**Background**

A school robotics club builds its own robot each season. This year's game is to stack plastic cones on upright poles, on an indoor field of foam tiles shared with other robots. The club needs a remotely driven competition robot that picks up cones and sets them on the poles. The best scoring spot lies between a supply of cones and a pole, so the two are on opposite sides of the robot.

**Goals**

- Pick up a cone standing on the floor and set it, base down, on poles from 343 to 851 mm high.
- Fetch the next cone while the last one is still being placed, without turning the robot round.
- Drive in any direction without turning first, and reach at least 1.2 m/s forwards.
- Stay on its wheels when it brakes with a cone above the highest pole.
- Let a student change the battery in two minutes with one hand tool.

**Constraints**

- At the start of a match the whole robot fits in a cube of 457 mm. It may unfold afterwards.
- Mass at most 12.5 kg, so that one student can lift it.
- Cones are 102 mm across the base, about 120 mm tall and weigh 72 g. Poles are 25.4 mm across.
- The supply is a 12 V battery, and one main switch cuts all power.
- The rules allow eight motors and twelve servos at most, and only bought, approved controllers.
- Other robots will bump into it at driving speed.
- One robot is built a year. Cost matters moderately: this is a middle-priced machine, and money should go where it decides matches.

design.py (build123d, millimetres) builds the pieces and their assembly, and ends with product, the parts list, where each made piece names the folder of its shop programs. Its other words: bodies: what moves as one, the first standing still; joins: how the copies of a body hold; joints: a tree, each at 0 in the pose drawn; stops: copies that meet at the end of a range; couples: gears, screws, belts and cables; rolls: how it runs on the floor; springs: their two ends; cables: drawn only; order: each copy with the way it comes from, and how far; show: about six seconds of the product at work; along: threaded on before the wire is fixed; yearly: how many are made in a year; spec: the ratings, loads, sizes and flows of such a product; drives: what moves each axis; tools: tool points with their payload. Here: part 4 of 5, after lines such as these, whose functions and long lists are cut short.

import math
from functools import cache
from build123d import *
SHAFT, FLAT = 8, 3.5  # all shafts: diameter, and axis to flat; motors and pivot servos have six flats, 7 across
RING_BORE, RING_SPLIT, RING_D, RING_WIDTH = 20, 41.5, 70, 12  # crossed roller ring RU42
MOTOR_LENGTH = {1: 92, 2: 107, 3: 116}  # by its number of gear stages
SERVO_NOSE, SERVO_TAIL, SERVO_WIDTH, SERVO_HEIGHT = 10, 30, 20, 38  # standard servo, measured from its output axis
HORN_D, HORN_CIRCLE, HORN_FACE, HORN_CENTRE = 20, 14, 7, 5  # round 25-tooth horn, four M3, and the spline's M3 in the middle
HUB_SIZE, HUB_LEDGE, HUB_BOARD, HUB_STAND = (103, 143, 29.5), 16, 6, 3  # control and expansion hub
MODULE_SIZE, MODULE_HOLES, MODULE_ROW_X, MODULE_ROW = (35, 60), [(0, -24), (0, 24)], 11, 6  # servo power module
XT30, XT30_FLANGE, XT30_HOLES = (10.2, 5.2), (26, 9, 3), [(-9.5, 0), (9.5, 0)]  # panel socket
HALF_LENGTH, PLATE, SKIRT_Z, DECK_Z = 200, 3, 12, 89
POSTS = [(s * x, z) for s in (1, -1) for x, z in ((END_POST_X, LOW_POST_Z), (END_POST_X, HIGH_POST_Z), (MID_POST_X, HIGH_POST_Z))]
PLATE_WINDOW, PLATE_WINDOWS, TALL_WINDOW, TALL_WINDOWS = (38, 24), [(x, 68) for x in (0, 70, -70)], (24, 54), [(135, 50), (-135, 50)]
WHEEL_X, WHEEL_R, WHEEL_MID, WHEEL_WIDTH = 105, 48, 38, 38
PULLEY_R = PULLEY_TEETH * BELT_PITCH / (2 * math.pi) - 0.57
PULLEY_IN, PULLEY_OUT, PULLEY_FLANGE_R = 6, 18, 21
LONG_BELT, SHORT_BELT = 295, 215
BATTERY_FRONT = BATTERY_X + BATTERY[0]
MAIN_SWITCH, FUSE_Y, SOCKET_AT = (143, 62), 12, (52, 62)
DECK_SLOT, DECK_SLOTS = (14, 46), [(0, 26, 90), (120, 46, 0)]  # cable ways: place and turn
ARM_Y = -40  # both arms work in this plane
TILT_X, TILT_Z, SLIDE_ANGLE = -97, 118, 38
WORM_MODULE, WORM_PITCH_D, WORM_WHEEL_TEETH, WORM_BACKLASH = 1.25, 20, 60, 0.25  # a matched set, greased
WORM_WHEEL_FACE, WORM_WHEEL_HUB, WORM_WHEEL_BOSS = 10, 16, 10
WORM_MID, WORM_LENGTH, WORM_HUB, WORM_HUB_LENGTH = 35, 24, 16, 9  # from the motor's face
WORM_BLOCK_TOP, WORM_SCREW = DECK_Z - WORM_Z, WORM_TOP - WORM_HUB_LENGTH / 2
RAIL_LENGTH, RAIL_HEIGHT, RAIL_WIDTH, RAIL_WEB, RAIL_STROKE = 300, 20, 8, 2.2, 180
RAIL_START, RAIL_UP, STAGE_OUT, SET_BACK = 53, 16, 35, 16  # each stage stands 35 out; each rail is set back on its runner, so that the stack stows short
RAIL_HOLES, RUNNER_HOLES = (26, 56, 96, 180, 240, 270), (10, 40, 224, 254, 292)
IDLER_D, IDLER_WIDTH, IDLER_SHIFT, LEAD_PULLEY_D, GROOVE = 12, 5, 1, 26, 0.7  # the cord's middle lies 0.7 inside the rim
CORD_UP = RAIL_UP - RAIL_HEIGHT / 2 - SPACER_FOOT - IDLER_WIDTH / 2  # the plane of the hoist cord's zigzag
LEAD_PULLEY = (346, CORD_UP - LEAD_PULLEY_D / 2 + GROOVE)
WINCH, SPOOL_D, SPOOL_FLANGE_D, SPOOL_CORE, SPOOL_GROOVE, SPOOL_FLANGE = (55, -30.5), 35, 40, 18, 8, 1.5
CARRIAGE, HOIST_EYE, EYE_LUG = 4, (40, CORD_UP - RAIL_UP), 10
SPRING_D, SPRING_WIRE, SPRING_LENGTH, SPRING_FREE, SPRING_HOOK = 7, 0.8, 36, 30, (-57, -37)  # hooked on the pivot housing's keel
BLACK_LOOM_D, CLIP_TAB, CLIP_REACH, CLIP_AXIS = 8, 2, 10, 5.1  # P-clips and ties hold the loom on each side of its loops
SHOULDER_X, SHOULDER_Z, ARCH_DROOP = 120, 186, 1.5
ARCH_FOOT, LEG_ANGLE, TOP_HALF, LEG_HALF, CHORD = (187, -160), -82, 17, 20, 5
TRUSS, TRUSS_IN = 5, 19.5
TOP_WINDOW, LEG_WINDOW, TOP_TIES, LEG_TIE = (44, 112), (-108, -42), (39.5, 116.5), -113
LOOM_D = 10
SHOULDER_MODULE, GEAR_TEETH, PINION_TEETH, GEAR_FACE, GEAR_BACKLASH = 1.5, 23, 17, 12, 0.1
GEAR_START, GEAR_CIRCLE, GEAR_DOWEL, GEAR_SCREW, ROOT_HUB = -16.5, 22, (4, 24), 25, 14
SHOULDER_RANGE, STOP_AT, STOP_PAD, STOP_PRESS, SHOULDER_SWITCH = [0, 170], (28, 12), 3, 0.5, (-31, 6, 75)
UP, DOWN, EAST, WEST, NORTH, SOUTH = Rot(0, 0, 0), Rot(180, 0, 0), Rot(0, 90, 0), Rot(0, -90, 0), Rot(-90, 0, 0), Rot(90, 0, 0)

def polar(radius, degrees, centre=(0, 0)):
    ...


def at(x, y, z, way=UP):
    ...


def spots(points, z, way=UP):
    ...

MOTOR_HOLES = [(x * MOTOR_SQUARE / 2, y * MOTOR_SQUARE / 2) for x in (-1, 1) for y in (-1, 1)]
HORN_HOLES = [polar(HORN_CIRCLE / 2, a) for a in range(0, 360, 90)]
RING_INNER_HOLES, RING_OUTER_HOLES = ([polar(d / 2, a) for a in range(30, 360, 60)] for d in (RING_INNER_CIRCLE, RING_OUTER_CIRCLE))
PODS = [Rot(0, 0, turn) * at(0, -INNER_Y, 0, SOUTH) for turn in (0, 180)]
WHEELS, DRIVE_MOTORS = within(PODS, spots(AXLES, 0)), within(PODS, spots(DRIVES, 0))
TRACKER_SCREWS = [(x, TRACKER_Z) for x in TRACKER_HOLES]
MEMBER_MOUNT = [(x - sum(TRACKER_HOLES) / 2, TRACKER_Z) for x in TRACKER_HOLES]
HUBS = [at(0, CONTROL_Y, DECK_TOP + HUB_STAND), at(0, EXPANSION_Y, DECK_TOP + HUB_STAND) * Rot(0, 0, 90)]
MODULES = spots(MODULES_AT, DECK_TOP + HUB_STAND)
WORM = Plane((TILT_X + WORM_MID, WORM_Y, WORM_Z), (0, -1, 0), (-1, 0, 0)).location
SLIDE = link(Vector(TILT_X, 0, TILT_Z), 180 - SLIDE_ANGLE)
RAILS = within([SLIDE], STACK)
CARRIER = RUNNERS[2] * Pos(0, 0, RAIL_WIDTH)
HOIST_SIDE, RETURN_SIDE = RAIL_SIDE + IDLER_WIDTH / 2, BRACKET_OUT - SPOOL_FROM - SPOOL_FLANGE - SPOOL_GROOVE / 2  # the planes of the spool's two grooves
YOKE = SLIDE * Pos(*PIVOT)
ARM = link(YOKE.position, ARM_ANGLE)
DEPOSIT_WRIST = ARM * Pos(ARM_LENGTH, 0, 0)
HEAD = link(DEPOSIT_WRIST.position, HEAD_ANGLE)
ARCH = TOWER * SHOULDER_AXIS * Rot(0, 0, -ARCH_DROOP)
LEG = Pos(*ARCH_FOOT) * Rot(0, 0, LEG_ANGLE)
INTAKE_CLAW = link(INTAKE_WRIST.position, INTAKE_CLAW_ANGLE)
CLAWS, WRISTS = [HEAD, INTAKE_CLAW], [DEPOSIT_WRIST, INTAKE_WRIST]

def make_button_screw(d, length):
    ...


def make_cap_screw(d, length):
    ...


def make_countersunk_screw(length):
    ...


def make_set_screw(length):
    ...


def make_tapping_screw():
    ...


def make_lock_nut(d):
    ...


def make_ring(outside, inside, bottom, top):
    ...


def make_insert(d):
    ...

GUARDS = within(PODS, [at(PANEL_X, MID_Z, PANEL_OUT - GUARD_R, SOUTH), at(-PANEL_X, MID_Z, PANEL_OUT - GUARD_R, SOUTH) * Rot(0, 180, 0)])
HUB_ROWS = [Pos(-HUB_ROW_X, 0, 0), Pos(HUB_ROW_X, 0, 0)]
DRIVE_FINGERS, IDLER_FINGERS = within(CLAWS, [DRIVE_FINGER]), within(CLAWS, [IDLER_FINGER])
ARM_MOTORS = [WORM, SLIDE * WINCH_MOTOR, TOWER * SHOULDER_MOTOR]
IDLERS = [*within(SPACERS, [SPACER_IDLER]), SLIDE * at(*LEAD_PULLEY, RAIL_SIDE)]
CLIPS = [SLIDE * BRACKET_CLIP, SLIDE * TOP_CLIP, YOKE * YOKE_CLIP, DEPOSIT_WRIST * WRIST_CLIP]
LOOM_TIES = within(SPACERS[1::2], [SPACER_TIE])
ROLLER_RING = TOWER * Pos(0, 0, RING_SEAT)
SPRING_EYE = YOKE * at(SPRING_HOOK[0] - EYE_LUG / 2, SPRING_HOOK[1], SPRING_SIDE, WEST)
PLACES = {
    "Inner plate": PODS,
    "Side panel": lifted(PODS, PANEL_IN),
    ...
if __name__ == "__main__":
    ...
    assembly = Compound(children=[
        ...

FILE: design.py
        *[place * make_button_screw(4, 12) for place in PLACES["Worm block screw, thread lock"]],  # Worm block screw, thread lock
        *[place * make_cap_screw(4, 10) for place in PLACES["Pedestal screw"]],  # Pedestal screw
        *[place * make_set_screw(6) for place in PLACES["Pinion set screw, thread lock"]],  # Pinion set screw, thread lock
        *[place * make_set_screw(4) for place in PLACES["Hub set screw, thread lock"]],  # Hub set screw, thread lock
        *[place * make_button_screw(4, 12) for place in PLACES["Bracket screw, nylon patch"]],  # Bracket screw, nylon patch
        *[place * make_button_screw(4, 12) for place in PLACES["Tie screw"]],  # Tie screw
        *[place * make_button_screw(4, 12) for place in PLACES["Backing screw, nylon patch"]],  # Backing screw, nylon patch
        *[place * make_button_screw(4, 16) for place in PLACES["Top screw, nylon patch"]],  # Top screw, nylon patch
        *[place * make_countersunk_screw(8) for place in PLACES["Rail screw"]],  # Rail screw
        *[place * make_countersunk_screw(12) for place in PLACES["Stack screw"]],  # Stack screw
        *[place * make_button_screw(3, 10) for place in PLACES["Idler screw, nylon patch"]],  # Idler screw, nylon patch
        *[place * make_insert(3) for place in PLACES["Idler insert"]],  # Idler insert
        *[place * make_button_screw(3, 8) for place in PLACES["Carriage screw"]],  # Carriage screw
        *[place * make_button_screw(3, 16) for place in PLACES["Keel screw, nylon patch"]],  # Keel screw, nylon patch
        *[place * make_button_screw(3, 12) for place in PLACES["Funnel bracket screw"]],  # Funnel bracket screw
        *[place * make_insert(3) for place in PLACES["Funnel bracket insert"]],  # Funnel bracket insert

        *[place * make_cap_screw(3, 25) for place in PLACES["Funnel bolt"]],  # Funnel bolt
        *[place * make_button_screw(3, 8) for place in PLACES["Servo screw"]],  # Servo screw
        *[place * make_insert(3) for place in PLACES["Servo insert"]],  # Servo insert
        *[place * make_button_screw(3, 12) for place in PLACES["Clamp screw"]],  # Clamp screw
        *[place * make_insert(3) for place in PLACES["Clamp insert"]],  # Clamp insert
        *[place * make_button_screw(3, 6) for place in PLACES["Clip screw"]],  # Clip screw
        *[place * make_insert(3) for place in PLACES["Clip insert"]],  # Clip insert
        *[place * make_button_screw(3, 8) for place in PLACES["Head horn screw, thread lock"]],  # Head horn screw, thread lock
        *[place * make_button_screw(3, 10) for place in PLACES["Horn screw, thread lock"]],  # Horn screw, thread lock
        *[place * make_button_screw(3, 10) for place in PLACES["Spline screw, thread lock"]],  # Spline screw, thread lock
        *[place * make_button_screw(3, 12) for place in PLACES["Finger spline screw, thread lock"]],  # Finger spline screw, thread lock
        *[place * make_button_screw(3, 10) for place in PLACES["Wrist pin screw, nylon patch"]],  # Wrist pin screw, nylon patch
        *[place * make_ring(7, 3.2, 0, 0.5) for place in PLACES["Wrist washer"]],  # Wrist washer
        *[place * make_insert(3) for place in PLACES["Wrist insert"]],  # Wrist insert
        *[place * make_button_screw(4, 16) for place in PLACES["Finger screw, thread lock"]],  # Finger screw, thread lock
        *[place * make_insert(4) for place in PLACES["Finger insert"]],  # Finger insert
        *[place * make_button_screw(3, 10) for place in PLACES["Guide screw"]],  # Guide screw
        *[place * make_insert(3) for place in PLACES["Guide insert"]],  # Guide insert
        *[place * make_button_screw(4, 16) for place in PLACES["Tower screw, nylon patch"]],  # Tower screw, nylon patch
        *[place * make_insert(3) for place in PLACES["Turret insert"]],  # Turret insert
        *[place * make_cap_screw(3, 14) for place in PLACES["Outer race screw"]],  # Outer race screw
        *[place * make_cap_screw(3, 14) for place in PLACES["Inner race screw, nylon patch"]],  # Inner race screw, nylon patch
        *[place * make_cap_screw(3, 20) for place in PLACES["Turret horn screw, nylon patch"]],  # Turret horn screw, nylon patch
        *[place * make_cap_screw(4, GEAR_SCREW) for place in PLACES["Gear screw, nylon patch"]],  # Gear screw, nylon patch
        *[place * make_cap_screw(3, 55) for place in PLACES["Arch bolt"]],  # Arch bolt
        *[place * make_lock_nut(3) for place in PLACES["Lock nut"]],  # Lock nut
        *[place * make_tapping_screw() for place in PLACES["Sensor screw"]],  # Sensor screw
    ])


# ---- The product
def every(*names):
    return [f"{name}-{k + 1}" for name in names for k in range(len(PLACES[name]))]


def some(name, *numbers):
    return [f"{name}-{k}" for k in numbers]


def span(name, first, last):
    return some(name, *range(first, last + 1))


def share(name, k, parts):
    """The k-th of so many equal shares of a piece's copies."""
    each = len(PLACES[name]) // parts
    return span(name, k * each + 1, (k + 1) * each)


def place_of(copy):
    name, _, number = copy.rpartition("-")
    return PLACES[name][int(number) - 1]


def point(frame, x=0.0, y=0.0, z=0.0):
    return [round(v, 4) for v in (frame * Pos(x, y, z)).position]


def way(frame, x=0.0, y=0.0, z=1.0):
    return [round(v, 5) for v in (frame * Pos(x, y, z)).position - frame.position]


def made(name, material, finish, **more):
    return {name: {"folder": name.lower().replace(" ", "_"), "material": material, "finish": finish, **more}}


def unit(name, finish, material, grams, threads=()):
    return {"bought": name, "finish": finish, "material": material, "grams": grams, "threads": list(threads)}


def tapped(places, d, depth):
    return [{"male": False, "d": d, "pitch": {3: 0.5, 4: 0.7}[d], "from": point(place), "to": point(place, z=-depth)} for place in places]


def gearmotor(name, ratio, rpm, stall, grams):
    sold = f"12 V planetary gear motor 36 mm, {ratio}:1, {rpm} rpm, {stall} N m stall, with hexagon shaft and 28-count encoder"
    return {name: unit(sold, "#3a3b3d paint", "steel", grams - 15, tapped(spots(MOTOR_HOLES, 0), 4, 9)), name + " shaft": unit(sold, "stainless steel", "steel", 15)}


def hub(name, sold):
    return {name: unit(sold, BLACK, "ABS", 110), name + " board": unit(sold, "#1d6b3a plastic", "FR4", 75),
            name + " motor plugs": unit(sold, "white plastic", "PA6", 12), name + " signal plugs": unit(sold, "white plastic", "PA6", 12)}


def mecanum(hand):
    sold = f"mecanum wheel 96 mm, {hand.lower()} hand, ten rollers"
    return {hand + " mecanum wheel": unit(sold, "#e08a1e paint", "steel", 127, tapped(spots(MOTOR_HOLES, PULLEY_OUT, DOWN), 4, 10)), hand + " wheel roller": unit(sold, "black rubber", "rubber", 8)}


BLACK, ANODISED, BRIGHT = "#1c1b1a plastic", "#1c1b1a anodised", "aluminium"
ALUMINIUM, STAINLESS, GEAR_STEEL = "aluminium 6061-T6", "stainless steel 303", "alloy steel 42CrMo4"
FILAMENT_PRINTS = ["Corner guard", "Funnel", "Near slide bracket", "Far slide bracket", "Near truss", "Far truss", "Battery door", "Top block", "Cross spacer"]
NYLON_PRINTS = ["Battery tray", "Tilt pedestal", "Spool", "Pulley spacer", "Loom spacer", "Funnel bracket", "Pivot housing", "Arm hub", "Deposit wrist block", "Deposit head", "Drive finger", "Idler finger",
                "Turret base", "Intake tower", "Arch root", "Intake servo block", "Intake wrist housing"]
BLACK_SCREWS = ["Panel screw", "Guard screw", "Pod screw", "Arm motor screw, nylon patch", "Backing screw, nylon patch", "Top screw, nylon patch"]
FASTENERS = {
    "CLINCH M4": ["Clinch nut", "Flange clinch nut"],
    "INSERT M3x6": ["Tray insert", "Idler insert", "Funnel bracket insert", "Servo insert", "Clamp insert", "Clip insert", "Wrist insert", "Guide insert", "Turret insert"],
    "INSERT M4x6": ["Guard insert", "Finger insert"],
    "ISO10511 M3": ["Lock nut"],
    "ISO10511 M4": ["Standoff nut"],
    "ISO10642 M3x12": ["Stack screw"],
    "ISO10642 M3x8": ["Rail screw"],
    "ISO2338 3x12": ["Keeper pin"],
    "ISO2338 4x24": ["Gear dowel"],
    "ISO2338 8x24": ["Spool pin"],
    "ISO4026 M4x16": ["Standoff stud, thread lock"],
    "ISO4026 M4x4": ["Hub set screw, thread lock"],
    "ISO4026 M4x6": ["Pinion set screw, thread lock"],
    "ISO4026 M4x8": ["Pulley set screw, thread lock"],
    "ISO4762 M3x14": ["Outer race screw", "Inner race screw, nylon patch"],
    "ISO4762 M3x20": ["Hub screw", "Turret horn screw, nylon patch"],
    "ISO4762 M3x25": ["Funnel bolt"],
    "ISO4762 M3x55": ["Arch bolt"],
    "ISO4762 M4x10": ["Pedestal screw"],
    "ISO4762 M4x25": ["Gear screw, nylon patch"],
    "ISO7089 M3": ["Wrist washer"],
    "ISO7089 M4": ["Shaft washer"],
    "ISO7380 M3x10": ["Idler screw, nylon patch", "Horn screw, thread lock", "Spline screw, thread lock", "Wrist pin screw, nylon patch", "Guide screw"],
    "ISO7380 M3x12": ["Door screw", "Funnel bracket screw", "Clamp screw", "Finger spline screw, thread lock"],
    "ISO7380 M3x16": ["Keel screw, nylon patch"],
    "ISO7380 M3x6": ["Clip screw", "Socket screw"],
    "ISO7380 M3x8": ["Tray screw", "Carriage screw", "Servo screw", "Head horn screw, thread lock"],
    "ISO7380 M4x10": ["Drive motor screw, thread lock", "Pod screw", "Shaft end screw, thread lock"],
    "ISO7380 M4x12": ["Panel screw", "Arm motor screw, nylon patch", "Worm block screw, thread lock", "Bracket screw, nylon patch", "Tie screw", "Backing screw, nylon patch"],
    "ISO7380 M4x16": ["Wheel screw, thread lock", "Tilt motor screw, thread lock", "Finger screw, thread lock", "Top screw, nylon patch", "Tower screw, nylon patch"],
    "ISO7380 M4x8": ["Guard screw", "Deck screw"],
    "STANDOFF M3x6": ["Clinch standoff"],
    "TAPPING 2.9x9.5": ["Sensor screw"],
}
SERVO = "standard servo 6 V, steel gears, 2.1 N m stall, with potentiometer"
FLANGED_BEARING, RAIL, POD = "flanged ball bearing 8 x 14 x 5, shielded", "aluminium ball slide 300 x 20 x 8, stroke 180", "sprung tracking pod with 32 mm omni wheel and encoder, 3.3 V"
THRUST_BEARING, CONNECTOR, PACK = "thrust ball bearing 8 x 16 x 5", "XT30 plug and panel socket, 30 A", "slim NiMH battery 12 V 3 Ah, with a 20 A blade fuse in its lead"
LARGE_BEARING, ROLLER_BEARING = "flanged ball bearing 8 x 22 x 7, shielded", "crossed roller bearing RU42, 20 x 70 x 12, sealed"
PULLEY_SCREW = tapped([at(0, PULLEY_R - 2, (PULLEY_IN + PULLEY_OUT) / 2, NORTH)], 4, PULLEY_R - 2 - SHAFT / 2)

pieces = {
    **made("Inner plate", ALUMINIUM, ANODISED), **made("Side panel", ALUMINIUM, ANODISED), **made("Deck", ALUMINIUM, ANODISED),
    **made("Cross member", "aluminium 5052-H32", ANODISED), **made("Middle cross member", "aluminium 5052-H32", ANODISED),
    **made("Belly plate", "PC", "clear"), **made("Number plate", "acrylic", BLACK), **made("Alliance marker", "acrylic", "#f0402c plastic"),
    **made("Guide plate", "acetal (POM)", "#f4f0e0 plastic"), **made("Grip pad", "rubber", "black rubber"),
    **{name: piece for part in FILAMENT_PRINTS for name, piece in made(part, "PETG", BLACK).items()},
    **{name: piece for part in NYLON_PRINTS for name, piece in made(part, "PA12", BLACK).items()},
    **{name: piece for part in ("Standoff", "Tie rod", "Tilt hub", "Worm motor mount", "Worm bearing block", "Rail backing", "Carriage", "Pivot hub", "Horn plate") for name, piece in made(part, ALUMINIUM, BRIGHT).items()},
    **{name: piece for part in ("Axle", "Tilt shaft", "Worm shaft", "Shoulder shaft") for name, piece in made(part, STAINLESS, "stainless steel").items()},
    **made("Shoulder gear", GEAR_STEEL, "steel"), **made("Shoulder pinion", GEAR_STEEL, "steel"), **made("Finger bush", "phosphor bronze", "bronze"), **made("Return spring", "spring steel", "steel"),
    **gearmotor("Drive motor", 19.2, 312, 2.4, 420), **gearmotor("Tilt motor", 5.2, 1150, 0.77, 380), **gearmotor("Winch motor", 13.7, 435, 1.8, 420), **gearmotor("Shoulder motor", 50.9, 117, 6.7, 440),
    **mecanum("Right"), **mecanum("Left"),
    **hub("Control hub", "robot control hub 12 V: 4 motor bridges 10 A, 6 servo outputs, Wi-Fi"), **hub("Expansion hub", "robot expansion hub 12 V: 4 motor bridges 10 A, 6 servo outputs"),
    "Servo": unit(SERVO + " and round horn", BLACK, "PA6-GF30", 57),
    "Servo horn": unit(SERVO + " and round horn", BRIGHT, "aluminium", 5, tapped(spots(HORN_HOLES, HORN_FACE), 3, 3) + tapped([at(0, 0, HORN_FACE)], 3, HORN_CENTRE)),
    "Pivot servo": unit(SERVO + " and hexagon shaft", BLACK, "PA6-GF30", 57),
    "Pivot servo shaft": unit(SERVO + " and hexagon shaft", "stainless steel", "steel", 8),
    "Wheel pulley": unit("timing pulley HTD 5M, 24 teeth, hub mount", BRIGHT, "aluminium", 27, PULLEY_SCREW),
    "Motor pulley": unit("timing pulley HTD 5M, 24 teeth, set screw", BRIGHT, "aluminium", 30, PULLEY_SCREW),
    "Long belt": unit(f"toothed belt HTD 5M, {LONG_BELT} long, 9 wide", "black rubber", "rubber", 9),
    "Short belt": unit(f"toothed belt HTD 5M, {SHORT_BELT} long, 9 wide", "black rubber", "rubber", 7),
    "Bearing outer ring": unit(FLANGED_BEARING, "steel", "steel", 2.2),
    "Bearing inner ring": unit(FLANGED_BEARING, "steel", "steel", 1),
    "Tilt bearing outer ring": unit(LARGE_BEARING, "steel", "steel", 9.5),
    "Tilt bearing inner ring": unit(LARGE_BEARING, "steel", "steel", 3.5),
    "Turret bearing outer ring": unit(ROLLER_BEARING, "blackened steel", "steel", 200),
    "Turret bearing inner ring": unit(ROLLER_BEARING, "blackened steel", "steel", 90, tapped(spots(RING_INNER_HOLES, RING_WIDTH), 3, RING_WIDTH)),
    "Worm": unit("worm module 1.25, one start, right hand, bore 8, hardened and ground", "steel", "steel", 58, tapped([at(0, WORM_HUB / 2, WORM_SCREW, NORTH)], 4, (WORM_HUB - SHAFT) / 2)),
    "Worm wheel": unit("throated worm wheel module 1.25, 60 teeth, right hand, bore 8", "bronze", "phosphor bronze", 305,
                       tapped(spots(MOTOR_HOLES, 0, DOWN), 4, WORM_WHEEL_FACE) + tapped([at(0, WORM_WHEEL_HUB / 2, WORM_WHEEL_FACE + WORM_WHEEL_BOSS / 2, NORTH)], 4, (WORM_WHEEL_HUB - SHAFT) / 2)),
    "Worm spacer": unit("shaft spacer 8 x 10 x 5", BRIGHT, "aluminium", 0.4),
    "Thrust bearing race": unit(THRUST_BEARING, "steel", "steel", 2.4),
    "Thrust bearing runner": unit(THRUST_BEARING, "steel", "steel", 1.6),
    "Worm washer": unit("large washer ISO 7093 M4", "zinc steel", "steel", 0.8),
    "Wrist bearing outer ring": {"bought": "BEARING 623"},
    "Wrist bearing inner ring": {"bought": "BEARING 623"},
    "Slide rail": unit(RAIL, BRIGHT, "aluminium", 65),
    "Slide runner": unit(RAIL, BRIGHT, "aluminium", 54, tapped([at(x, 0, RAIL_WIDTH) for x in RUNNER_HOLES], 3, RAIL_WIDTH - RAIL_WEB - 0.4)),
    "Cord idler": unit("V-groove idler 3 x 12 x 5 with ball bearing", "steel", "steel", 3),
    "Top washer": unit("anodised washer 4.3 x 12 x 3", "#e88a9c paint", "aluminium", 0.8),
    "Lead pulley": unit("V-groove idler 3 x 26 x 5 with ball bearing", BRIGHT, "aluminium", 7),
    "Deposit tube": unit("pultruded carbon tube 18 x 16 x 180", "#232323 plastic", "carbon fibre", 15),
    "Tracking pod": unit(POD, BLACK, "PA6-GF30", 70, tapped(spots(TRACKER_SCREWS, 0), 4, 9)),
    "Tracking wheel": unit(POD, BLACK, "acetal", 15),
    "Battery": unit(PACK, BLACK, "ABS", 567),
    "Servo power module": unit("servo power module 12 V to 6 V, 15 A, 6 outputs", BLACK, "ABS", 45),
    "Main switch": unit("main rocker switch 21 x 15, 20 A at 14 V DC", "#c0281e plastic", "PA6", 6),
    "Fuse holder": unit(PACK, BLACK, "PA6", 8),
    "Battery socket": unit(CONNECTOR, "#e0b21e plastic", "PA6", 3, tapped(spots(XT30_HOLES, 0), 3, XT30_FLANGE[2])),
    "Battery plug": unit(CONNECTOR, "#e0b21e plastic", "PA6", 1),
    "Grommet": unit("rubber grommet for a 16 hole in 2 sheet", "black rubber", "rubber", 1),
    **{name: unit(f"rubber edge trim for {PLATE} sheet, cut to {2 * sum(size) - 7}", "black rubber", "rubber", 1) for name, size in (("Window trim", PLATE_WINDOW), ("Deck trim", DECK_SLOT))},
    "Camera": unit("USB camera 5 V 1 W", BLACK, "ABS", 75, tapped(spots(MEMBER_MOUNT, 0), 4, 9)),
    "Colour sensor": unit("I2C colour sensor 3.3 V", BLACK, "ABS", 6),
    "Distance sensor": unit("I2C distance sensor 3.3 V", BLACK, "ABS", 6),
    "Home switch": unit("magnetic Hall limit sensor 3.3 V", BLACK, "ABS", 3),
    "Hook-and-loop pad": unit("self-adhesive hook-and-loop pad 50 x 14", BLACK, "fabric", 1),
    **{name: unit("cable tie 3.5 wide", BLACK, "PA6", 0.3) for name in ("Cable tie", "Loom tie")},
    "Bumper": unit("self-adhesive rubber bumper 12 x 8", "#efe9d8 plastic", "rubber", 1),
    "Loom clip": unit("nylon P-clip 8", BLACK, "PA6", 0.6),
    "Magnet": {"bought": "MAGNET 6x3"},
    "Stop pad": {"bought": "FOOT 10x3"},
    "Cone": {**unit("game cone 102 x 120", "#e8262a plastic", "PP", 72), "prop": True},
    **{name: {"bought": size, **({"finish": "zinc steel"} if size.startswith("ISO") and not size.startswith("ISO2338") and name not in BLACK_SCREWS else {})} for size, names in FASTENERS.items() for name in names},
}

CORNERS = ["front right", "rear right", "rear left", "front left"]
ENDS = ["deposit", "intake"]
TRACKS = ["right tracker", "left tracker", "cross tracker"]


def wheel_copies(k):
    hand = ("Right", "Left")[k % 2]
    return some(hand + " mecanum wheel", k // 2 + 1), share(hand + " wheel roller", k // 2, 2), some(("Long belt", "Short belt")[k % 2], k // 2 + 1)


def servo_fixings(name, *servos):
    """Four to a servo: the two wrists, the two claws, the pivot's two and the turret."""
    return [copy for k in servos for copy in share(name, k, 7)]


def wrist_pin(k):
    return [f"{name}-{k + 1}" for name in ("Wrist insert", "Wrist washer", "Wrist bearing inner ring", "Wrist pin screw, nylon patch", "Servo")] + servo_fixings("Servo screw", k) + servo_fixings("Servo insert", k)


def claw_body(k):
    return [f"{name}-{k + 1}" for name in ("Servo horn", "Wrist bearing outer ring", "Finger bush", "Finger screw, thread lock", "Finger insert")] + some("Servo", k + 3) + servo_fixings("Servo screw", k + 2) + servo_fixings("Servo insert", k + 2)


def finger_screws(k):
    return [*share("Horn screw, thread lock", k + 1, 3), f"Finger spline screw, thread lock-{k + 1}"]


def loom_clip(k):
    return [f"{name}-{k}" for name in ("Loom clip", "Clip screw", "Clip insert")]


def stage(k):
    return [f"Slide rail-{k + 2}", *share("Stack screw", k, 2), *(f"{name}-{k + 1}" for name in ("Slide runner", "Pulley spacer", "Loom spacer", "Loom tie")),
            *(c for name in ("Cord idler", "Idler screw, nylon patch", "Idler insert") for c in some(name, 2 * k + 1, 2 * k + 2))]


bodies = {
    "chassis": ["Deck-1"],
    **{f"{corner} wheel": [*wheel_copies(k)[0], *wheel_copies(k)[1], f"Axle-{k + 1}", f"Wheel pulley-{k + 1}", f"Pulley set screw, thread lock-{k + 1}", *share("Wheel screw, thread lock", k, 4), *some("Bearing inner ring", 2 * k + 1, 2 * k + 2)]
       for k, corner in enumerate(CORNERS)},
    **{f"{corner} rotor": [f"Drive motor shaft-{k + 1}", f"Motor pulley-{k + 1}", f"Pulley set screw, thread lock-{k + 5}"] for k, corner in enumerate(CORNERS)},
    **{name: [f"Tracking wheel-{k + 1}"] for k, name in enumerate(TRACKS)},
    "worm": [*every("Worm", "Worm shaft", "Worm spacer", "Tilt motor shaft", "Thrust bearing runner", "Worm washer"), "Hub set screw, thread lock-1", "Bearing inner ring-9", "Shaft end screw, thread lock-3"],
    "slide base": [*every("Near slide bracket", "Far slide bracket", "Tilt shaft", "Tilt hub", "Tilt bearing inner ring", "Worm wheel", "Bracket screw, nylon patch", "Tie rod", "Tie screw", "Winch motor",
                          "Rail backing", "Backing screw, nylon patch", "Rail screw", "Top block", "Top washer", "Top screw, nylon patch", "Lead pulley", "Keeper pin",
                          "Funnel bracket", "Funnel", "Colour sensor", "Funnel bracket screw", "Funnel bracket insert", "Funnel bolt"),
                   "Slide rail-1", "Home switch-2", "Magnet-1", *some("Hub set screw, thread lock", 2, 3), "Bearing outer ring-10", *span("Arm motor screw, nylon patch", 1, 4),
                   "Idler screw, nylon patch-5", *some("Lock nut", 9, 10), *some("Sensor screw", 3, 4, 7, 8), *loom_clip(1), *loom_clip(2)],
    "spool": ["Spool-1", "Spool pin-1", "Winch motor shaft-1", "Bearing inner ring-10"],
    "first stage": stage(0),
    "second stage": stage(1),
    "carriage": [*every("Carriage", "Carriage screw", "Keel screw, nylon patch", "Pivot housing", "Pivot servo", "Return spring"), "Slide runner-3", "Magnet-2", *some("Bearing outer ring", 11, 12),
                 *servo_fixings("Servo screw", 4, 5), *servo_fixings("Servo insert", 4, 5), *loom_clip(3)],
    "deposit arm": [*every("Arm hub", "Pivot hub", "Pivot servo shaft", "Deposit tube", "Deposit wrist block", "Clamp screw", "Clamp insert"), *some("Hub set screw, thread lock", 4, 5),
                    *some("Bearing inner ring", 11, 12), *wrist_pin(0), *loom_clip(4)],
    "deposit head": [*every("Deposit head", "Head horn screw, thread lock", "Guide plate", "Guide screw", "Guide insert", "Cone"), *claw_body(0)],
    "turret": [*every("Intake tower", "Turret bearing inner ring", "Inner race screw, nylon patch", "Turret horn screw, nylon patch", "Shoulder motor", "Stop pad"), "Servo horn-5", "Home switch-3",
               *span("Arm motor screw, nylon patch", 5, 8), *some("Sensor screw", 5, 6), *some("Bearing outer ring", 13, 14)],
    "pinion": every("Shoulder pinion", "Shoulder motor shaft", "Pinion set screw, thread lock"),
    "arch": [*every("Near truss", "Far truss", "Arch root", "Shoulder gear", "Gear dowel", "Gear screw, nylon patch", "Shoulder shaft", "Shaft washer", "Cross spacer", "Intake servo block", "Arch bolt", "Cable tie"),
             "Magnet-3", *span("Lock nut", 1, 8), *some("Shaft end screw, thread lock", 1, 2), *some("Bearing inner ring", 13, 14), *wrist_pin(1)],
    "intake head": [*every("Intake wrist housing", "Horn plate", "Spline screw, thread lock", "Distance sensor"), *span("Horn screw, thread lock", 1, 4), *some("Sensor screw", 9, 10), *claw_body(1)],
    **{f"{end} drive finger": [f"Drive finger-{k + 1}", f"Servo horn-{k + 3}", f"Grip pad-{k + 1}", *finger_screws(k)] for k, end in enumerate(ENDS)},
    **{f"{end} idler finger": [f"Idler finger-{k + 1}", f"Grip pad-{k + 3}"] for k, end in enumerate(ENDS)},
}


def joined(how, copies, hosts):
    """The copies, shared out evenly over the hosts."""
    return [[copy, hosts[k * len(hosts) // len(copies)], how] for k, copy in enumerate(copies)]


CLAW_FRAMES, WRIST_BLOCKS = ["Deposit head-1", "Intake wrist housing-1"], ["Deposit wrist block-1", "Intake servo block-1"]
SPACER_COPIES = [f"{name}-{k}" for k in (1, 2) for name in ("Pulley spacer", "Loom spacer")]
joins = [
    *joined("press", every("Guard insert"), every("Corner guard")),
    *joined("press", every("Tray insert"), ["Battery tray-1"]),
    *joined("press", span("Clinch nut", 1, 10), [*every("Cross member", "Middle cross member", "Cross member")]),
    *joined("press", span("Flange clinch nut", 1, 8), every("Cross member")),
    *joined("press", some("Flange clinch nut", 9, 10), ["Middle cross member-1"]),
    *joined("press", span("Clinch nut", 11, 18) + every("Clinch standoff"), ["Deck-1"]),
    *joined("press", some("Bearing outer ring", 1, 3, 5, 7), every("Inner plate")),
    *joined("press", some("Bearing outer ring", 2, 4, 6, 8), every("Side panel")),
    *joined("press", ["Bearing outer ring-9"], ["Worm bearing block-1"]),
    *joined("press", every("Tilt bearing outer ring"), ["Tilt pedestal-1"]),
    *joined("press", span("Bearing outer ring", 11, 14), ["Pivot housing-1", "Intake tower-1"]),
    *joined("press", every("Wrist bearing outer ring"), CLAW_FRAMES),
    *joined("press", every("Keeper pin"), ["Rail backing-1"]),
    *joined("press", every("Gear dowel"), ["Shoulder gear-1"]),
    *joined("press", every("Idler insert"), SPACER_COPIES),
    *joined("press", every("Turret insert"), ["Turret base-1"]),
    *joined("press", every("Funnel bracket insert"), ["Funnel bracket-1"]),
    *joined("press", every("Servo insert"), WRIST_BLOCKS + CLAW_FRAMES + ["Pivot housing-1"] * 2 + ["Turret base-1"]),
    *joined("press", every("Clamp insert"), ["Arm hub-1", "Deposit wrist block-1"]),
    *joined("press", every("Clip insert"), ["Near slide bracket-1", "Top block-1", "Pivot housing-1", "Deposit wrist block-1"]),
    *joined("press", every("Wrist insert"), ["Deposit wrist block-1", "Far truss-1"]),
    *joined("press", every("Finger insert"), CLAW_FRAMES),
    *joined("press", every("Guide insert"), ["Deposit head-1"]),
    *joined("glue", every("Magnet"), ["Near slide bracket-1", "Carriage-1", "Arch root-1"]),
    *joined("glue", ["Bearing outer ring-10", "Spool pin-1", "Pivot hub-1"], ["Near slide bracket-1", "Spool-1", "Arm hub-1"]),
    *joined("clamp", ["Arm hub-1", "Deposit wrist block-1"], ["Deposit tube-1"]),
    *joined("glue", every("Grip pad"), every("Drive finger", "Idler finger")),
    *joined("glue", every("Stop pad"), ["Intake tower-1"]),
    ["Bumper-1", "Corner guard-2", "glue"],
    ["Fuse holder-1", "Battery-1", "glue"],
    # Each pad is two halves, glued to panel and sign, that pull apart
    *joined("glue", every("Hook-and-loop pad"), every("Side panel")),
    *joined("glue", every("Hook-and-loop pad"), ["Number plate-1", "Alliance marker-1", "Number plate-2", "Alliance marker-2"]),
    *joined("tie", every("Cable tie"), ["Near truss-1"]),
    *joined("tie", every("Loom tie"), every("Loom spacer")),
    ["Main switch-1", "Deck-1", "snap"],
    ["Cone-1", "Guide plate-1", "rests"],  # the fingers' pads grip it too
]


def hinge(name, on, moves, frame, axis=None, sweep=None):
    return {"name": name, "type": "hinge", "on": on, "moves": moves, "at": point(frame), "axis": axis or way(frame), **({"range": sweep} if sweep else {})}


ACROSS, BACK_ACROSS, OUTWARD = [0, 1, 0], [0, -1, 0], way(SLIDE, 1, 0, 0)
STAGE_RANGE, FINGER_RANGE = [-STAGE_OUT, RAIL_STROKE - STAGE_OUT], [0, 35]
STAGE_JOINTS, STAGE_BODIES = ["slide", "second stage", "third stage"], ["slide base", "first stage", "second stage", "carriage"]
joints = [
    *(hinge(f"{corner} wheel", "chassis", f"{corner} wheel", WHEELS[k] * Pos(0, 0, WHEEL_MID), ACROSS) for k, corner in enumerate(CORNERS)),
    *(hinge(f"{corner} rotor", "chassis", f"{corner} rotor", DRIVE_MOTORS[k], ACROSS) for k, corner in enumerate(CORNERS)),
    *(hinge(name, "chassis", name, PLACES["Tracking wheel"][k], ACROSS if k < 2 else None) for k, name in enumerate(TRACKS)),
    hinge("turret", "chassis", "turret", ROLLER_RING, sweep=[-45, 45]),
    hinge("intake shoulder", "turret", "arch", ARCH, BACK_ACROSS, SHOULDER_RANGE),
    hinge("pinion", "turret", "pinion", ARM_MOTORS[2], BACK_ACROSS),
    hinge("intake wrist", "arch", "intake head", INTAKE_CLAW, ACROSS, [-3, 180]),
    hinge("tilt", "chassis", "slide base", SLIDE, ACROSS, [30 - SLIDE_ANGLE, 68 - SLIDE_ANGLE]),
    hinge("worm", "chassis", "worm", WORM, [1, 0, 0]),
    hinge("spool", "slide base", "spool", ARM_MOTORS[1], BACK_ACROSS),
    *({"name": name, "type": "slide", "on": STAGE_BODIES[k], "moves": STAGE_BODIES[k + 1], "at": point(RAILS[k], RAIL_LENGTH - 60, 0, 5), "axis": OUTWARD, "range": STAGE_RANGE} for k, name in enumerate(STAGE_JOINTS)),
    hinge("deposit pivot", "carriage", "deposit arm", ARM, ACROSS, [-100, 109]),
    hinge("deposit wrist", "deposit arm", "deposit head", HEAD, ACROSS, [0, 120]),
    *(hinge(f"{end} claw", f"{end} head", f"{end} drive finger", DRIVE_FINGERS[k], sweep=FINGER_RANGE) for k, end in enumerate(ENDS)),
    *(hinge(f"{end} idler", f"{end} head", f"{end} idler finger", IDLER_FINGERS[k], sweep=FINGER_RANGE) for k, end in enumerate(ENDS)),
]
couples = [
    *({"follows": f"{corner} rotor", "drive": f"{corner} wheel", "between": [f"Motor pulley-{k + 1}", f"Wheel pulley-{k + 1}"], "belt": wheel_copies(k)[2][0]} for k, corner in enumerate(CORNERS)),
    {"follows": "pinion", "drive": "intake shoulder", "ratio": -GEAR_TEETH / PINION_TEETH, "between": ["Shoulder pinion-1", "Shoulder gear-1"]},
    {"follows": "worm", "drive": "tilt", "ratio": WORM_WHEEL_TEETH, "between": ["Worm-1", "Worm wheel-1"]},
    {"follows": "spool", "drive": "slide", "ratio": 3 * 360 / (math.pi * (SPOOL_D + 1)), "cable": True},
    {"follows": "second stage", "drive": "slide", "ratio": 1, "cable": True},
    {"follows": "third stage", "drive": "slide", "ratio": 1, "cable": True},
    *({"follows": f"{end} idler", "drive": f"{end} claw", "ratio": 1, "between": [f"Idler finger-{k + 1}", f"Drive finger-{k + 1}"]} for k, end in enumerate(ENDS)),
]
drives = [
    *({"joint": f"{corner} wheel", "by": [f"Drive motor-{k + 1}", f"Drive motor shaft-{k + 1}"], "rated": 0.8, "peak": 2.4, "speed": 1860} for k, corner in enumerate(CORNERS)),
    {"joint": "turret", "by": ["Servo-5", "Servo horn-5"], "rated": 1.5, "peak": 2.1, "speed": 300},
    {"joint": "intake shoulder", "by": ["Shoulder motor-1", "Shoulder motor shaft-1"], "rated": 3, "peak": 8.6, "speed": 500},
    {"joint": "tilt", "by": ["Tilt motor-1", "Tilt motor shaft-1"], "rated": 10, "peak": 17.5, "speed": 45},
    # At the first stage, which makes a third of the travel: 100 N at stall and 0.8 m/s at the carriage.
    {"joint": "slide", "by": ["Winch motor-1", "Winch motor shaft-1"], "rated": 100, "peak": 300, "speed": 267},
    {"joint": "deposit pivot", "by": ["Pivot servo-1", "Pivot servo shaft-1"], "rated": 3, "peak": 4.2, "speed": 250},  # the sum of both servos, which work in step
    *({"joint": f"{end} wrist", "by": [f"Servo-{k + 1}", f"Servo horn-{k + 1}"], "rated": 1.5, "peak": 2.1, "speed": 300} for k, end in enumerate(ENDS)),
    *({"joint": f"{end} claw", "by": [f"Servo-{k + 3}", f"Servo horn-{k + 3}"], "rated": 1.2, "peak": 2.1, "speed": 300} for k, end in enumerate(ENDS)),
]


# ---- Order of assembly
def put(copies, direction=(0, 0, 1), travel=150):
    return [{"put": [copies] if isinstance(copies, str) else copies, "from": list(direction), "travel": travel}]


def fit(copies, sign=1, travel=30):
    """Each copy goes in along its own axis."""
    ways = {}
    for copy in copies:
        ways.setdefault(tuple(way(place_of(copy), z=sign)), []).append(copy)
    return [step for direction, alike in ways.items() for step in put(alike, direction, travel)]


def fit_unit(copies, sign=1, travel=60):
    return put(copies, way(place_of(copies[0]), z=sign), travel)


def laid(copies):
    return [{"put": copies, "in_place": "wound"}]  # the strip is pressed on by hand, round the edge


def bearings(*numbers):
    return [step for k in numbers for step in fit_unit([f"Bearing outer ring-{k}", f"Bearing inner ring-{k}"], travel=20)]


def group(name, steps, direction=(0, 0, 1), travel=150):
    return [{"group": name, "steps": steps}, *put("@" + name, direction, travel)]


def with_inserts(host, inserts, direction=(0, 0, 1), travel=80):
    return group(host.lower(), put(host) + fit(inserts, travel=12), direction, travel)


def motor(name, k, screws):
    return fit_unit([f"{name}-{k}", f"{name} shaft-{k}"], -1) + fit(screws)


def hub_unit(name):
    return every(name, name + " board", name + " motor plugs", name + " signal plugs")


FREE_STANDOFFS = (6, 9)  # these two meet no cross member


def standoff(k):
    return group(f"standoff {k}", put(f"Standoff-{k}") + fit([f"Standoff stud, thread lock-{k}"]), way(place_of(f"Standoff-{k}")), 30)


def drive_side(s):
    steps = put(f"Inner plate-{s + 1}") + bearings(4 * s + 1, 4 * s + 3)
    for k in (2 * s, 2 * s + 1):
        steps += motor("Drive motor", k + 1, share("Drive motor screw, thread lock", k, 4)) + fit([f"Motor pulley-{k + 1}"]) + fit([f"Pulley set screw, thread lock-{k + 5}"])
    return steps + standoff(FREE_STANDOFFS[s]) + fit([f"Standoff nut-{s + 1}"])


def standoffs(s):
    return [step for k in range(s * len(POSTS) + 1, (s + 1) * len(POSTS) + 1) if k not in FREE_STANDOFFS for step in standoff(k)]


def tracker(k):
    return fit_unit([f"Tracking pod-{k + 1}", f"Tracking wheel-{k + 1}"], -1) + fit(share("Pod screw", k, 4))


def pod(s):
    out, steps = way(PODS[s]), []
    for k in (2 * s, 2 * s + 1):
        frame, rollers, belt = wheel_copies(k)
        steps += put(belt, out, 80) + group(f"{CORNERS[k]} wheel", put(frame + rollers) + fit([f"Wheel pulley-{k + 1}"], -1) + fit(share("Wheel screw, thread lock", k, 4))
                                            + fit([f"Axle-{k + 1}"], travel=70) + fit([f"Pulley set screw, thread lock-{k + 1}"]), out, 80)
    steps += group(f"panel {s + 1}", put(f"Side panel-{s + 1}") + bearings(4 * s + 2, 4 * s + 4) + tracker(s), out, 80) + fit(share("Panel screw", s, 2))
    for k in (2 * s, 2 * s + 1):
        steps += with_inserts(f"Corner guard-{k + 1}", share("Guard insert", k, 4), way(GUARDS[k], 1, 0, 0)) + fit(share("Guard screw", k, 4))
    return steps


def servo(k, sign, copies=None):
    return fit_unit(copies or [f"Servo-{k + 1}", f"Servo horn-{k + 1}"], sign) + fit(servo_fixings("Servo screw", k))


def claw(k, inserts, last):
    """Builds a claw and forks it over its wrist."""
    up = way(CLAWS[k], 0, 1, 0)
    steps = put(CLAW_FRAMES[k]) + fit(servo_fixings("Servo insert", k + 2) + [f"Finger insert-{k + 1}"] + inserts, travel=12) + servo(k + 2, -1)
    steps += group(f"{ENDS[k]} drive finger", put(f"Drive finger-{k + 1}") + put(f"Grip pad-{k + 1}", ACROSS, 30), up, 40) + fit(finger_screws(k))
    steps += group(f"{ENDS[k]} idler finger", put(f"Idler finger-{k + 1}") + put(f"Grip pad-{k + 3}", BACK_ACROSS, 30), up, 40) + fit([f"Finger bush-{k + 1}"]) + fit([f"Finger screw, thread lock-{k + 1}"])
    return (group(f"{ENDS[k]} claw", steps + last, way(CLAWS[k], 1, 0, 0), 80) + fit([f"Wrist washer-{k + 1}"])
            + fit_unit([f"Wrist bearing outer ring-{k + 1}", f"Wrist bearing inner ring-{k + 1}"]) + fit([f"Wrist pin screw, nylon patch-{k + 1}"]))


def spacer(k):
    return group(f"spacer {k}", put(SPACER_COPIES[k - 1]) + fit([f"Idler insert-{k}"]) + fit([f"Cord idler-{k}"]) + fit([f"Idler screw, nylon patch-{k}"]), ACROSS, 60)


def rail(k):
    return put([f"Slide rail-{k}", f"Slide runner-{k}"], ACROSS, 60)


def home_switch(k):
    return fit([f"Home switch-{k}"], travel=12) + fit(some("Sensor screw", 2 * k - 1, 2 * k), travel=14)


worm = put("Worm shaft-1") + fit(["Worm-1"], travel=70) + fit(["Hub set screw, thread lock-1"]) + fit(["Worm spacer-1"])
worm_drive = (put("Worm motor mount-1") + motor("Tilt motor", 1, every("Tilt motor screw, thread lock")) + group("worm", worm, way(WORM), 30)
              + group("worm bearing", put("Worm bearing block-1") + bearings(9), way(WORM), 40)
              + fit_unit(every("Thrust bearing race", "Thrust bearing runner"), travel=20) + fit(["Worm washer-1"], travel=20) + fit(["Shaft end screw, thread lock-3"], travel=20))
deck = (put("Deck-1") + fit(span("Clinch nut", 11, 18)) + fit(every("Clinch standoff"), -1) + laid(every("Deck trim")) + fit(["Main switch-1"])
        + group("worm drive", worm_drive, (0, 0, -1), 60) + fit(every("Worm block screw, thread lock")))
far_bracket = (put("Far slide bracket-1") + put("Tie rod-1", BACK_ACROSS, 30) + fit(["Tie screw-2"]) + fit(["Worm wheel-1"]) + fit(span("Bracket screw, nylon patch", 5, 8))
               + motor("Winch motor", 1, span("Arm motor screw, nylon patch", 1, 4)) + group("spool", put("Spool-1") + fit(["Spool pin-1"]), BACK_ACROSS, 70) + home_switch(2))
backing = put("Rail backing-1") + fit(["Keeper pin-1"]) + fit(["Lead pulley-1"]) + fit(["Idler screw, nylon patch-5"])
slide_unit = (put("Near slide bracket-1") + fit(["Magnet-1", "Clip insert-1"]) + bearings(10) + put("Tilt hub-1", BACK_ACROSS, 30) + fit(span("Bracket screw, nylon patch", 1, 4))
              + group("backing", backing, ACROSS, 40) + fit(every("Backing screw, nylon patch")) + rail(1) + fit(every("Rail screw"))
              + with_inserts("Top block-1", ["Clip insert-2"], BACK_ACROSS, 40) + fit(["Top washer-1"]) + fit(["Top screw, nylon patch-1"])
              + spacer(1) + spacer(2) + rail(2) + fit(span("Stack screw", 1, 4)) + spacer(3) + spacer(4) + rail(3) + fit(span("Stack screw", 5, 8))
              + group("carriage", put("Carriage-1") + fit(["Magnet-2"]), ACROSS, 40) + fit(every("Carriage screw"))
              + with_inserts("Funnel bracket-1", every("Funnel bracket insert"), ACROSS)
              + group("far bracket", far_bracket, ACROSS, 80) + fit(["Tie screw-1", *every("Funnel bracket screw")]))
arm_hub = put("Arm hub-1") + fit(["Clamp insert-1"], travel=12) + fit(["Pivot hub-1"], -1, 40)
pivot = (put("Pivot housing-1") + fit(servo_fixings("Servo insert", 4, 5) + ["Clip insert-3"]) + bearings(11, 12) + group("arm hub", arm_hub, way(ARM, 1, 0, 0), 80)
         + servo(4, -1, ["Pivot servo-1", "Pivot servo shaft-1"]) + servo(5, -1, ["Pivot servo-2", "Pivot servo shaft-2"]) + fit(some("Hub set screw, thread lock", 4, 5)))
deposit_wrist = put("Deposit wrist block-1") + fit(servo_fixings("Servo insert", 0) + ["Wrist insert-1", "Clamp insert-2", "Clip insert-4"]) + servo(0, 1)
funnel = put("Funnel-1") + fit(["Colour sensor-1"]) + fit(some("Sensor screw", 7, 8))
turret = (put("Turret base-1") + fit(every("Turret insert") + servo_fixings("Servo insert", 6), travel=12) + servo(6, -1, ["Servo-5", "Servo horn-5"])
          + fit_unit(every("Turret bearing outer ring", "Turret bearing inner ring"), travel=30) + fit(every("Outer race screw")))
tower = (put("Intake tower-1") + fit(every("Inner race screw, nylon patch", "Turret horn screw, nylon patch"), travel=110)
         + fit_unit(["Shoulder motor-1", "Shoulder motor shaft-1"], -1) + fit(span("Arm motor screw, nylon patch", 5, 8), travel=80)
         + [{"put": ["Shoulder pinion-1"], "path": [[0, -18, 0], [0, 0, 90]]}] + fit(["Pinion set screw, thread lock-1"]) + fit(every("Stop pad"), -1, 12) + home_switch(3))
root = put("Shoulder gear-1") + fit(every("Gear dowel")) + group("root", put("Arch root-1") + fit(["Magnet-3"]), BACK_ACROSS, 40) + fit(every("Gear screw, nylon patch"))
arch = (put("Far truss-1") + fit(["Wrist insert-2"]) + group("shoulder gear", root, BACK_ACROSS, 40) + put(every("Cross spacer"), BACK_ACROSS, 40)
        + group("intake servo", put("Intake servo block-1") + fit(servo_fixings("Servo insert", 1)) + servo(1, 1), BACK_ACROSS, 40)
        + put("Near truss-1", BACK_ACROSS, 40) + fit(every("Arch bolt"), travel=70) + fit(span("Lock nut", 1, 8)))
order = (
    group("right side", drive_side(0))
    + group("front member", put("Cross member-1") + fit(some("Clinch nut", 1, 2, 7, 8) + span("Flange clinch nut", 1, 4), travel=10) + fit(["Camera-1"], -1) + fit(share("Pod screw", 3, 4)), ACROSS, 60)
    + group("rear member", put("Cross member-2") + fit(some("Clinch nut", 3, 4, 9, 10) + span("Flange clinch nut", 5, 8), travel=10) + tracker(2), ACROSS, 60)
    + group("middle member", put("Middle cross member-1") + fit(some("Clinch nut", 5, 6) + some("Flange clinch nut", 9, 10), travel=10), ACROSS, 60)
    + standoffs(0) + group("left side", drive_side(1), ACROSS) + standoffs(1) + pod(0) + pod(1)
    + [{"group": "tray", "steps": put("Battery tray-1") + fit(every("Tray insert"))}, {"put": ["@tray"], "path": [[-2.4, 0, 0], [0, 0, 28], [-20, 0, 0], [0, 0, 70]]}]
    + put("Belly plate-1", (0, 0, -1), 40) + fit(span("Deck screw", 7, 10) + every("Tray screw"))
    + [{"put": ["Battery socket-1"], "path": [[-24, 0, 0], [0, 0, 60]]}] + fit(every("Socket screw"), travel=12) + put(["Battery-1", "Fuse holder-1"], (1, 0, 0), 120) + fit(["Battery plug-1"], travel=15)
    + put("Battery door-1", (1, 0, 0), 40) + fit(every("Door screw"))
    + fit(["Grommet-1"], travel=10) + fit(["Grommet-2"], travel=10) + laid(every("Window trim"))
    + group("deck", deck) + fit(span("Deck screw", 1, 6))
    + fit_unit(hub_unit("Control hub")) + fit_unit(hub_unit("Expansion hub")) + fit(every("Servo power module")) + fit(every("Hub screw"))
    + group("pedestal", put("Tilt pedestal-1") + [step for k in (1, 2) for step in fit_unit([f"Tilt bearing outer ring-{k}", f"Tilt bearing inner ring-{k}"], travel=20)] + home_switch(1)) + fit(every("Pedestal screw"))
    + group("slide", slide_unit) + put("Tilt shaft-1", BACK_ACROSS, 120) + fit(some("Hub set screw, thread lock", 2, 3))
    + group("pivot", pivot, way(SLIDE, 0, 1, 0), 60) + fit(every("Keel screw, nylon patch")) + put("Return spring-1", ACROSS, 40)
    + fit(["Deposit tube-1"], travel=60) + fit(["Clamp screw-1"])
    + group("deposit wrist", deposit_wrist, way(ARM, 1, 0, 0), 60) + fit(["Clamp screw-2"])
    + claw(0, every("Guide insert"), fit(["Cone-1"], -1, 140) + fit(["Guide plate-1"], -1) + fit(every("Guide screw"))) + fit(every("Head horn screw, thread lock"))
    + group("funnel", funnel, way(SLIDE, 0, 1, 0), 80) + fit(every("Funnel bolt"), travel=40) + fit(some("Lock nut", 9, 10))
    + group("turret", turret) + fit(every("Tower screw, nylon patch")) + tower
    + group("arch", arch) + bearings(13, 14) + put("Shoulder shaft-1", BACK_ACROSS, 90) + fit(every("Shaft washer")) + fit(some("Shaft end screw, thread lock", 1, 2))
    + claw(1, [], fit(["Distance sensor-1"], travel=20) + fit(some("Sensor screw", 9, 10), travel=14)) + fit(["Horn plate-1"]) + fit(span("Horn screw, thread lock", 1, 4) + every("Spline screw, thread lock"))
    + fit(every("Loom clip"), travel=15) + fit(every("Clip screw"), travel=12)
    + [{"put": every("Cable tie", "Loom tie"), "in_place": "tied"}]
    + fit(every("Hook-and-loop pad")) + fit(every("Number plate", "Alliance marker", "Bumper"))
)


# ---- Cables
def run(body, *points, frame=UP):
    return [[body, point(frame, *p)] for p in points]


def cable(d, finish, *runs):
    return [{"d": d, "finish": finish, "through": [stop for part in runs for stop in part]}]


def pair(d, *runs, apart=(0, 2.2, 0)):
    """A red and a black lead side by side."""
    stops = [stop for part in runs for stop in part]
    return [{"d": d, "finish": finish, "through": [[body, [v + s * a / 2 for v, a in zip(p, apart)]] for body, p in stops]} for finish, s in ((RED, 1), (DARK, -1))]


def into(hub, row, k, rise=9, lean=0):
    """Down into a plug: hub 0 is the control hub, row 0 the motor side; lean is toward the hub's middle."""
    along = 112 * ((k + 0.5) / (10, 14)[row] - 0.5)
    return run("chassis", (lean * (1 - 2 * row), along, HUB_LEDGE + 8 + rise), (0, along, HUB_LEDGE + 8), frame=HUBS[hub] * HUB_ROWS[row])


def port(module, side, k, rise=10, lean=0):
    """Down into a servo power module: the servos' outputs lie on side -1, supply and signals on side 1."""
    x, y, top = side * MODULE_ROW_X, 7 * k - 17.5, HUB_LEDGE + MODULE_ROW
    return run("chassis", (x + lean, y, top + rise), (x, y, top), frame=MODULES[module])


def clipped(body, k, sense):
    """Through one of the black loom's clips."""
    return run(body, *((sense * x, CLIP_REACH, CLIP_AXIS) for x in (-5, 5)), frame=CLIPS[k])


def tied(body, k):
    """Back through the tie on a stage."""
    return run(body, *((x, BLACK_LOOM_D / 2, 0) for x in (5, -5)), frame=LOOM_TIES[k])


RED, DARK, WHITE, SILVER = "#c0281e plastic", "black rubber", "white plastic", "#c9c6bd plastic"
LOOM_TIED = (LOOM_D / 2, TRUSS_IN + TRUSS / 2)
SILVER_LOOM = (run("chassis", (6, -66, 140), (55, -76, 162)) + run("turret", (100, -82, 187))
               + run("arch", (16, 19, 38), (TOP_TIES[0], TOP_HALF + LOOM_TIED[0], LOOM_TIED[1]), (78, 26, 22), (TOP_TIES[1], TOP_HALF + LOOM_TIED[0], LOOM_TIED[1]), (128, 21, 27), (141, 16, 31), (163, -2, 31), (183, -22, 32), frame=ARCH)
               + run("arch", (LEG_TIE - 12, 25, 29), (LEG_TIE, LEG_HALF + LOOM_TIED[0], LOOM_TIED[1]), (-92, 26, 22), (-70, 26, 22), frame=ARCH * LEG))

# Held at the top block and on every stage, the black loom hangs in three short loops side by side, and each pays out one stage's stroke
BLACK_LOOM = (run("chassis", (-26, -80, 142), (-48, -86, 143)) + run("slide base", (6, 36, -45), (45, 42, -43), frame=SLIDE) + clipped("slide base", 0, -1)
              + run("slide base", (101, 12, -41), (118, -17, -41), (150, -23, -41), (226, -17, -40), frame=SLIDE) + clipped("slide base", 1, 1)
              + run("slide base", (348, -30, -38), (362, -66, -32), (382, -104, -26), frame=SLIDE)
              + run("first stage", (412, -104, -21), (426, -64, -16), (412, -20, -11), frame=SLIDE) + tied("first stage", 0)
              + run("first stage", (353, -22, -7), (354, -62, -6), (379, -104, -5), frame=SLIDE)
              + run("second stage", (412, -104, -3), (430, -64, 0), (423, -21, 3), frame=SLIDE) + tied("second stage", 1)
              + run("second stage", (367, -20, 10), (361, -60, 14), (381, -100, 19), frame=SLIDE)
              + run("carriage", (412, -98, 26), (421, -58, 35), (404, -14, 44), (390, 18, 47), frame=SLIDE) + clipped("carriage", 2, -1))
# Its slack for the pivot's swing bows out to the far side
ARM_LOOM = run("carriage", (396, 77, 58), frame=SLIDE) + run("deposit arm", (410, 100, 94), (432, 134, 104), (455, 172, 72), (476, 209, 16), frame=SLIDE) + clipped("deposit arm", 3, 1)


def to_arch(k):
    """From the intake's power module through the silver loom."""
    return port(1, -1, k, 9, -4)[::-1] + run("chassis", (64 - 3 * k, 12 + 3 * k, 127 + 3 * k), (20, -20 + 4 * k, 131 + 2 * k), (-14 - 4 * k, -44, 132 + k), (-12, -61, 134)) + SILVER_LOOM


def to_carriage(k):
    """From the deposit arm's power module through the black loom."""
    return port(0, -1, k + 1, 12, 4)[::-1] + run("chassis", (-84, 34 + 5 * k, 142), (-50, 14 + 4 * k, 146), (-22 + 3 * k, -30, 146), (-8 + 2 * k, -62, 144)) + BLACK_LOOM


def round_idler(body, k, end):
    """Half a turn round an idler under the stack, from its near side to its far side."""
    centre, r = (SLIDE.inverse() * IDLERS[k]).position, IDLER_D / 2 - GROOVE
    turn = (polar(r, -90 + end * a, (centre.X, centre.Z)) for a in range(0, 181, 45))
    return run(body, *((x, CORD_UP, z) for x, z in ((centre.X - end * 12, centre.Z - r), *turn, (centre.X - end * 12, centre.Z + r))), frame=SLIDE)


def rising(x, y):
    """Up through the cable way between the hubs."""
    return run("chassis", (x, y, 80), (x, y, 104))


def drive_leads(k, lane, power, encoder=None):
    """The left motors' leads cross the chassis between two motors."""
    x, y, z = point(DRIVE_MOTORS[k], z=-MOTOR_LENGTH[2])
    s = math.copysign(1, y)

    def along(side, out, up):
        gap = (0 if x < 0 else 40) + side
        across = [(x + (gap - x) * 0.7, y - 9 - out, 43 + up / 2), (gap, y + 4, 45 + up / 2), (gap, 12, 45 + up / 2), (gap * 0.7, 27, 50)] if s < 0 else [(x + (lane - x) * 0.4, y + 9 + out, 56)]
        return run("chassis", (x, y, z + up), (x, y + s * (9 + out), z + up + 4), *across, (lane + 2 * side, 30, 66)) + rising(lane + 2 * side, 29)

    return pair(2, along(0, 0, 4), into(1, 0, power, 9, -7), apart=(2.2, 0, 0)) + (cable(2.5, WHITE, along(2, 4, -4), into(1, 0, encoder, 11, -7)) if encoder else [])


# Rails. 12 V: battery 3 Ah -> 20 A fuse in its own lead -> XT30 panel socket -> main switch (the only stop) -> intake module -> expansion hub -> control hub -> deposit module, 14 AWG.
#   6 V, 15 A a module: four servos on one and three on the other, each 3 A at stall. 3.3 V, 0.5 A: sensors and encoders. USB 5 V: camera.
# Control hub: bridges 0 to 2 (10 A, 20 A peak, 18 AWG) and encoder inputs 0 to 2 for the tilt, winch and shoulder motors; encoder input 3 for the cross tracker;
#   servo ports 0 to 3 signal the deposit module, which feeds the two pivot servos, the deposit wrist and its claw (black loom);
#   I2C 0 for the colour sensor and 1 for the distance sensor (silver loom); digital 0 to 2 for the home switches.
# Expansion hub (RS485 from the control hub): bridges 0 to 3 for the drive motors; encoder inputs for the front motors and the two side trackers;
#   servo ports 0 to 2 signal the intake module, which feeds the turret, the intake wrist and its claw (silver loom). No joint has a brake.
CORD_R = (SPOOL_D + 1) / 2
cables = [
    # hoist cord and return cord, 1 mm polyethylene braid; the return cord's tail runs on slack through the spring to the eye, and limits its stretch
    *cable(1, DARK, run("spool", (WINCH[0], WINCH[1] - CORD_R, HOIST_SIDE), frame=SLIDE),
           run("slide base", *((*polar(LEAD_PULLEY_D / 2 - GROOVE, a, LEAD_PULLEY), HOIST_SIDE) for a in range(-90, 91, 30)), (LEAD_PULLEY[0] - 14, CORD_UP, HOIST_SIDE), frame=SLIDE),
           round_idler("first stage", 0, -1), round_idler("first stage", 1, 1), round_idler("second stage", 2, -1), round_idler("second stage", 3, 1),
           run("carriage", (HOIST_EYE[0] + 14, HOIST_EYE[1], -1), (*HOIST_EYE, 0), frame=CARRIER)),
    *cable(1, DARK, run("spool", (WINCH[0], WINCH[1] + CORD_R, RETURN_SIDE), frame=SLIDE), run("carriage", (0, 0, SPRING_LENGTH + 12), (0, 0, SPRING_LENGTH), (0, 0, 0), frame=SPRING_EYE)),
    # silver loom along the arch, and the leads in it
    *cable(LOOM_D, SILVER, SILVER_LOOM),
    *cable(3, WHITE, to_arch(0), run("arch", (-52, 25, 30), frame=ARCH * LEG),
           run("intake head", (16, -18, -37), (22, -2, -37), (36, 5, -38), (50, -4, -39), (48, -26, -38), (44, -38, -34), (43, -39, -25), frame=INTAKE_CLAW)),
    *cable(3, DARK, to_arch(1), run("arch", (-60, 25, 15), (-54, 14, 4), (-49, -8, -8), (-42, -23, -13), (-29, -24, -14), (-24, -17, -14), (-24, -10, -14), frame=ARCH * LEG)),
    *cable(2.5, DARK, into(0, 1, 9, 10, 4)[::-1], run("chassis", (14, -34, 132), (-12, -46, 136), (-10, -61, 135)), SILVER_LOOM, run("arch", (-54, 28, 32), frame=ARCH * LEG),
           run("intake head", (12, -18, -41), (20, -3, -42), (38, -2, -44), (58, -10, -42), (68, -26, -30), (68, -30, -8), (66, -23, 0), (66, -13.5, 0), frame=INTAKE_CLAW)),
    *cable(3, DARK, run("chassis", (SHOULDER_X - SERVO_TAIL, ARM_Y, 63), (78, -36, 64), (76, -16, 68), (104, 16, 72), (119, 28, 80), (119, 29, 112), (108, 36, 131), (92, 42, 132)), port(1, -1, 2, 8, 2)),
    # black loom under the slide and up the deposit arm, and the leads in it
    *cable(BLACK_LOOM_D, DARK, BLACK_LOOM, ARM_LOOM),
    *cable(3, DARK, to_carriage(0), run("carriage", (-41, 16, 50), (-47, 14, 59), (-42, 3, 57), (-SERVO_TAIL, 0, 54), frame=YOKE)),
    *cable(3, DARK, to_carriage(1), run("carriage", (-44, 17, 46), (-57, 13, 41), (-58, -6, 34), (-50, -15, 16), (-45, -15, -8), (-45, -12, -30), (-43, -4, -50), (-SERVO_TAIL, 0, -54), frame=YOKE)),
    *cable(3, DARK, to_carriage(2), ARM_LOOM, run("deposit arm", (-8, 16, -2), (1, 20, 5), (-8, 18, 13), (-19, 16, 13.5), (-24, 10, 13.5), frame=DEPOSIT_WRIST)),
    *cable(3, WHITE, to_carriage(3), ARM_LOOM, run("deposit arm", (-326, -50, 623), (-329, -70, 621), (-339, -82, 633)), run("deposit head", (-356, -88, 644), (-375, -98, 643)),
           run("deposit head", (41, -31, -50), (43, -31, -38), (43, -31, -25), frame=HEAD)),
    # supply
    *cable(3.5, RED, run("chassis", (BATTERY_FRONT, -26, 38), (188, -20, 38), (189, FUSE_Y - 12, 38))),
    *cable(3.5, RED, run("chassis", (189, FUSE_Y + 12, 38), (190, 42, 39), (192, 54, 48), (192, 54.5, 59), (184, 54.5, 62))),
    *cable(3.5, DARK, run("chassis", (BATTERY_FRONT, 32, 43), (187, 38, 43.5), (191, 48, 49), (192, 49.5, 59), (184, 49.5, 62))),
    *cable(3.5, RED, run("chassis", (162, 54.5, 62), (153, 57, 62), (147, 62, 66), (146, 62, 75))),
    *cable(3.5, RED, run("chassis", (140, 62, 75), (138, 62, 66), (128, 63, 64), (120, 64, 76), (120, 64, 112), (114, 64.5, 128)), port(1, 1, 5, 9, 1)),
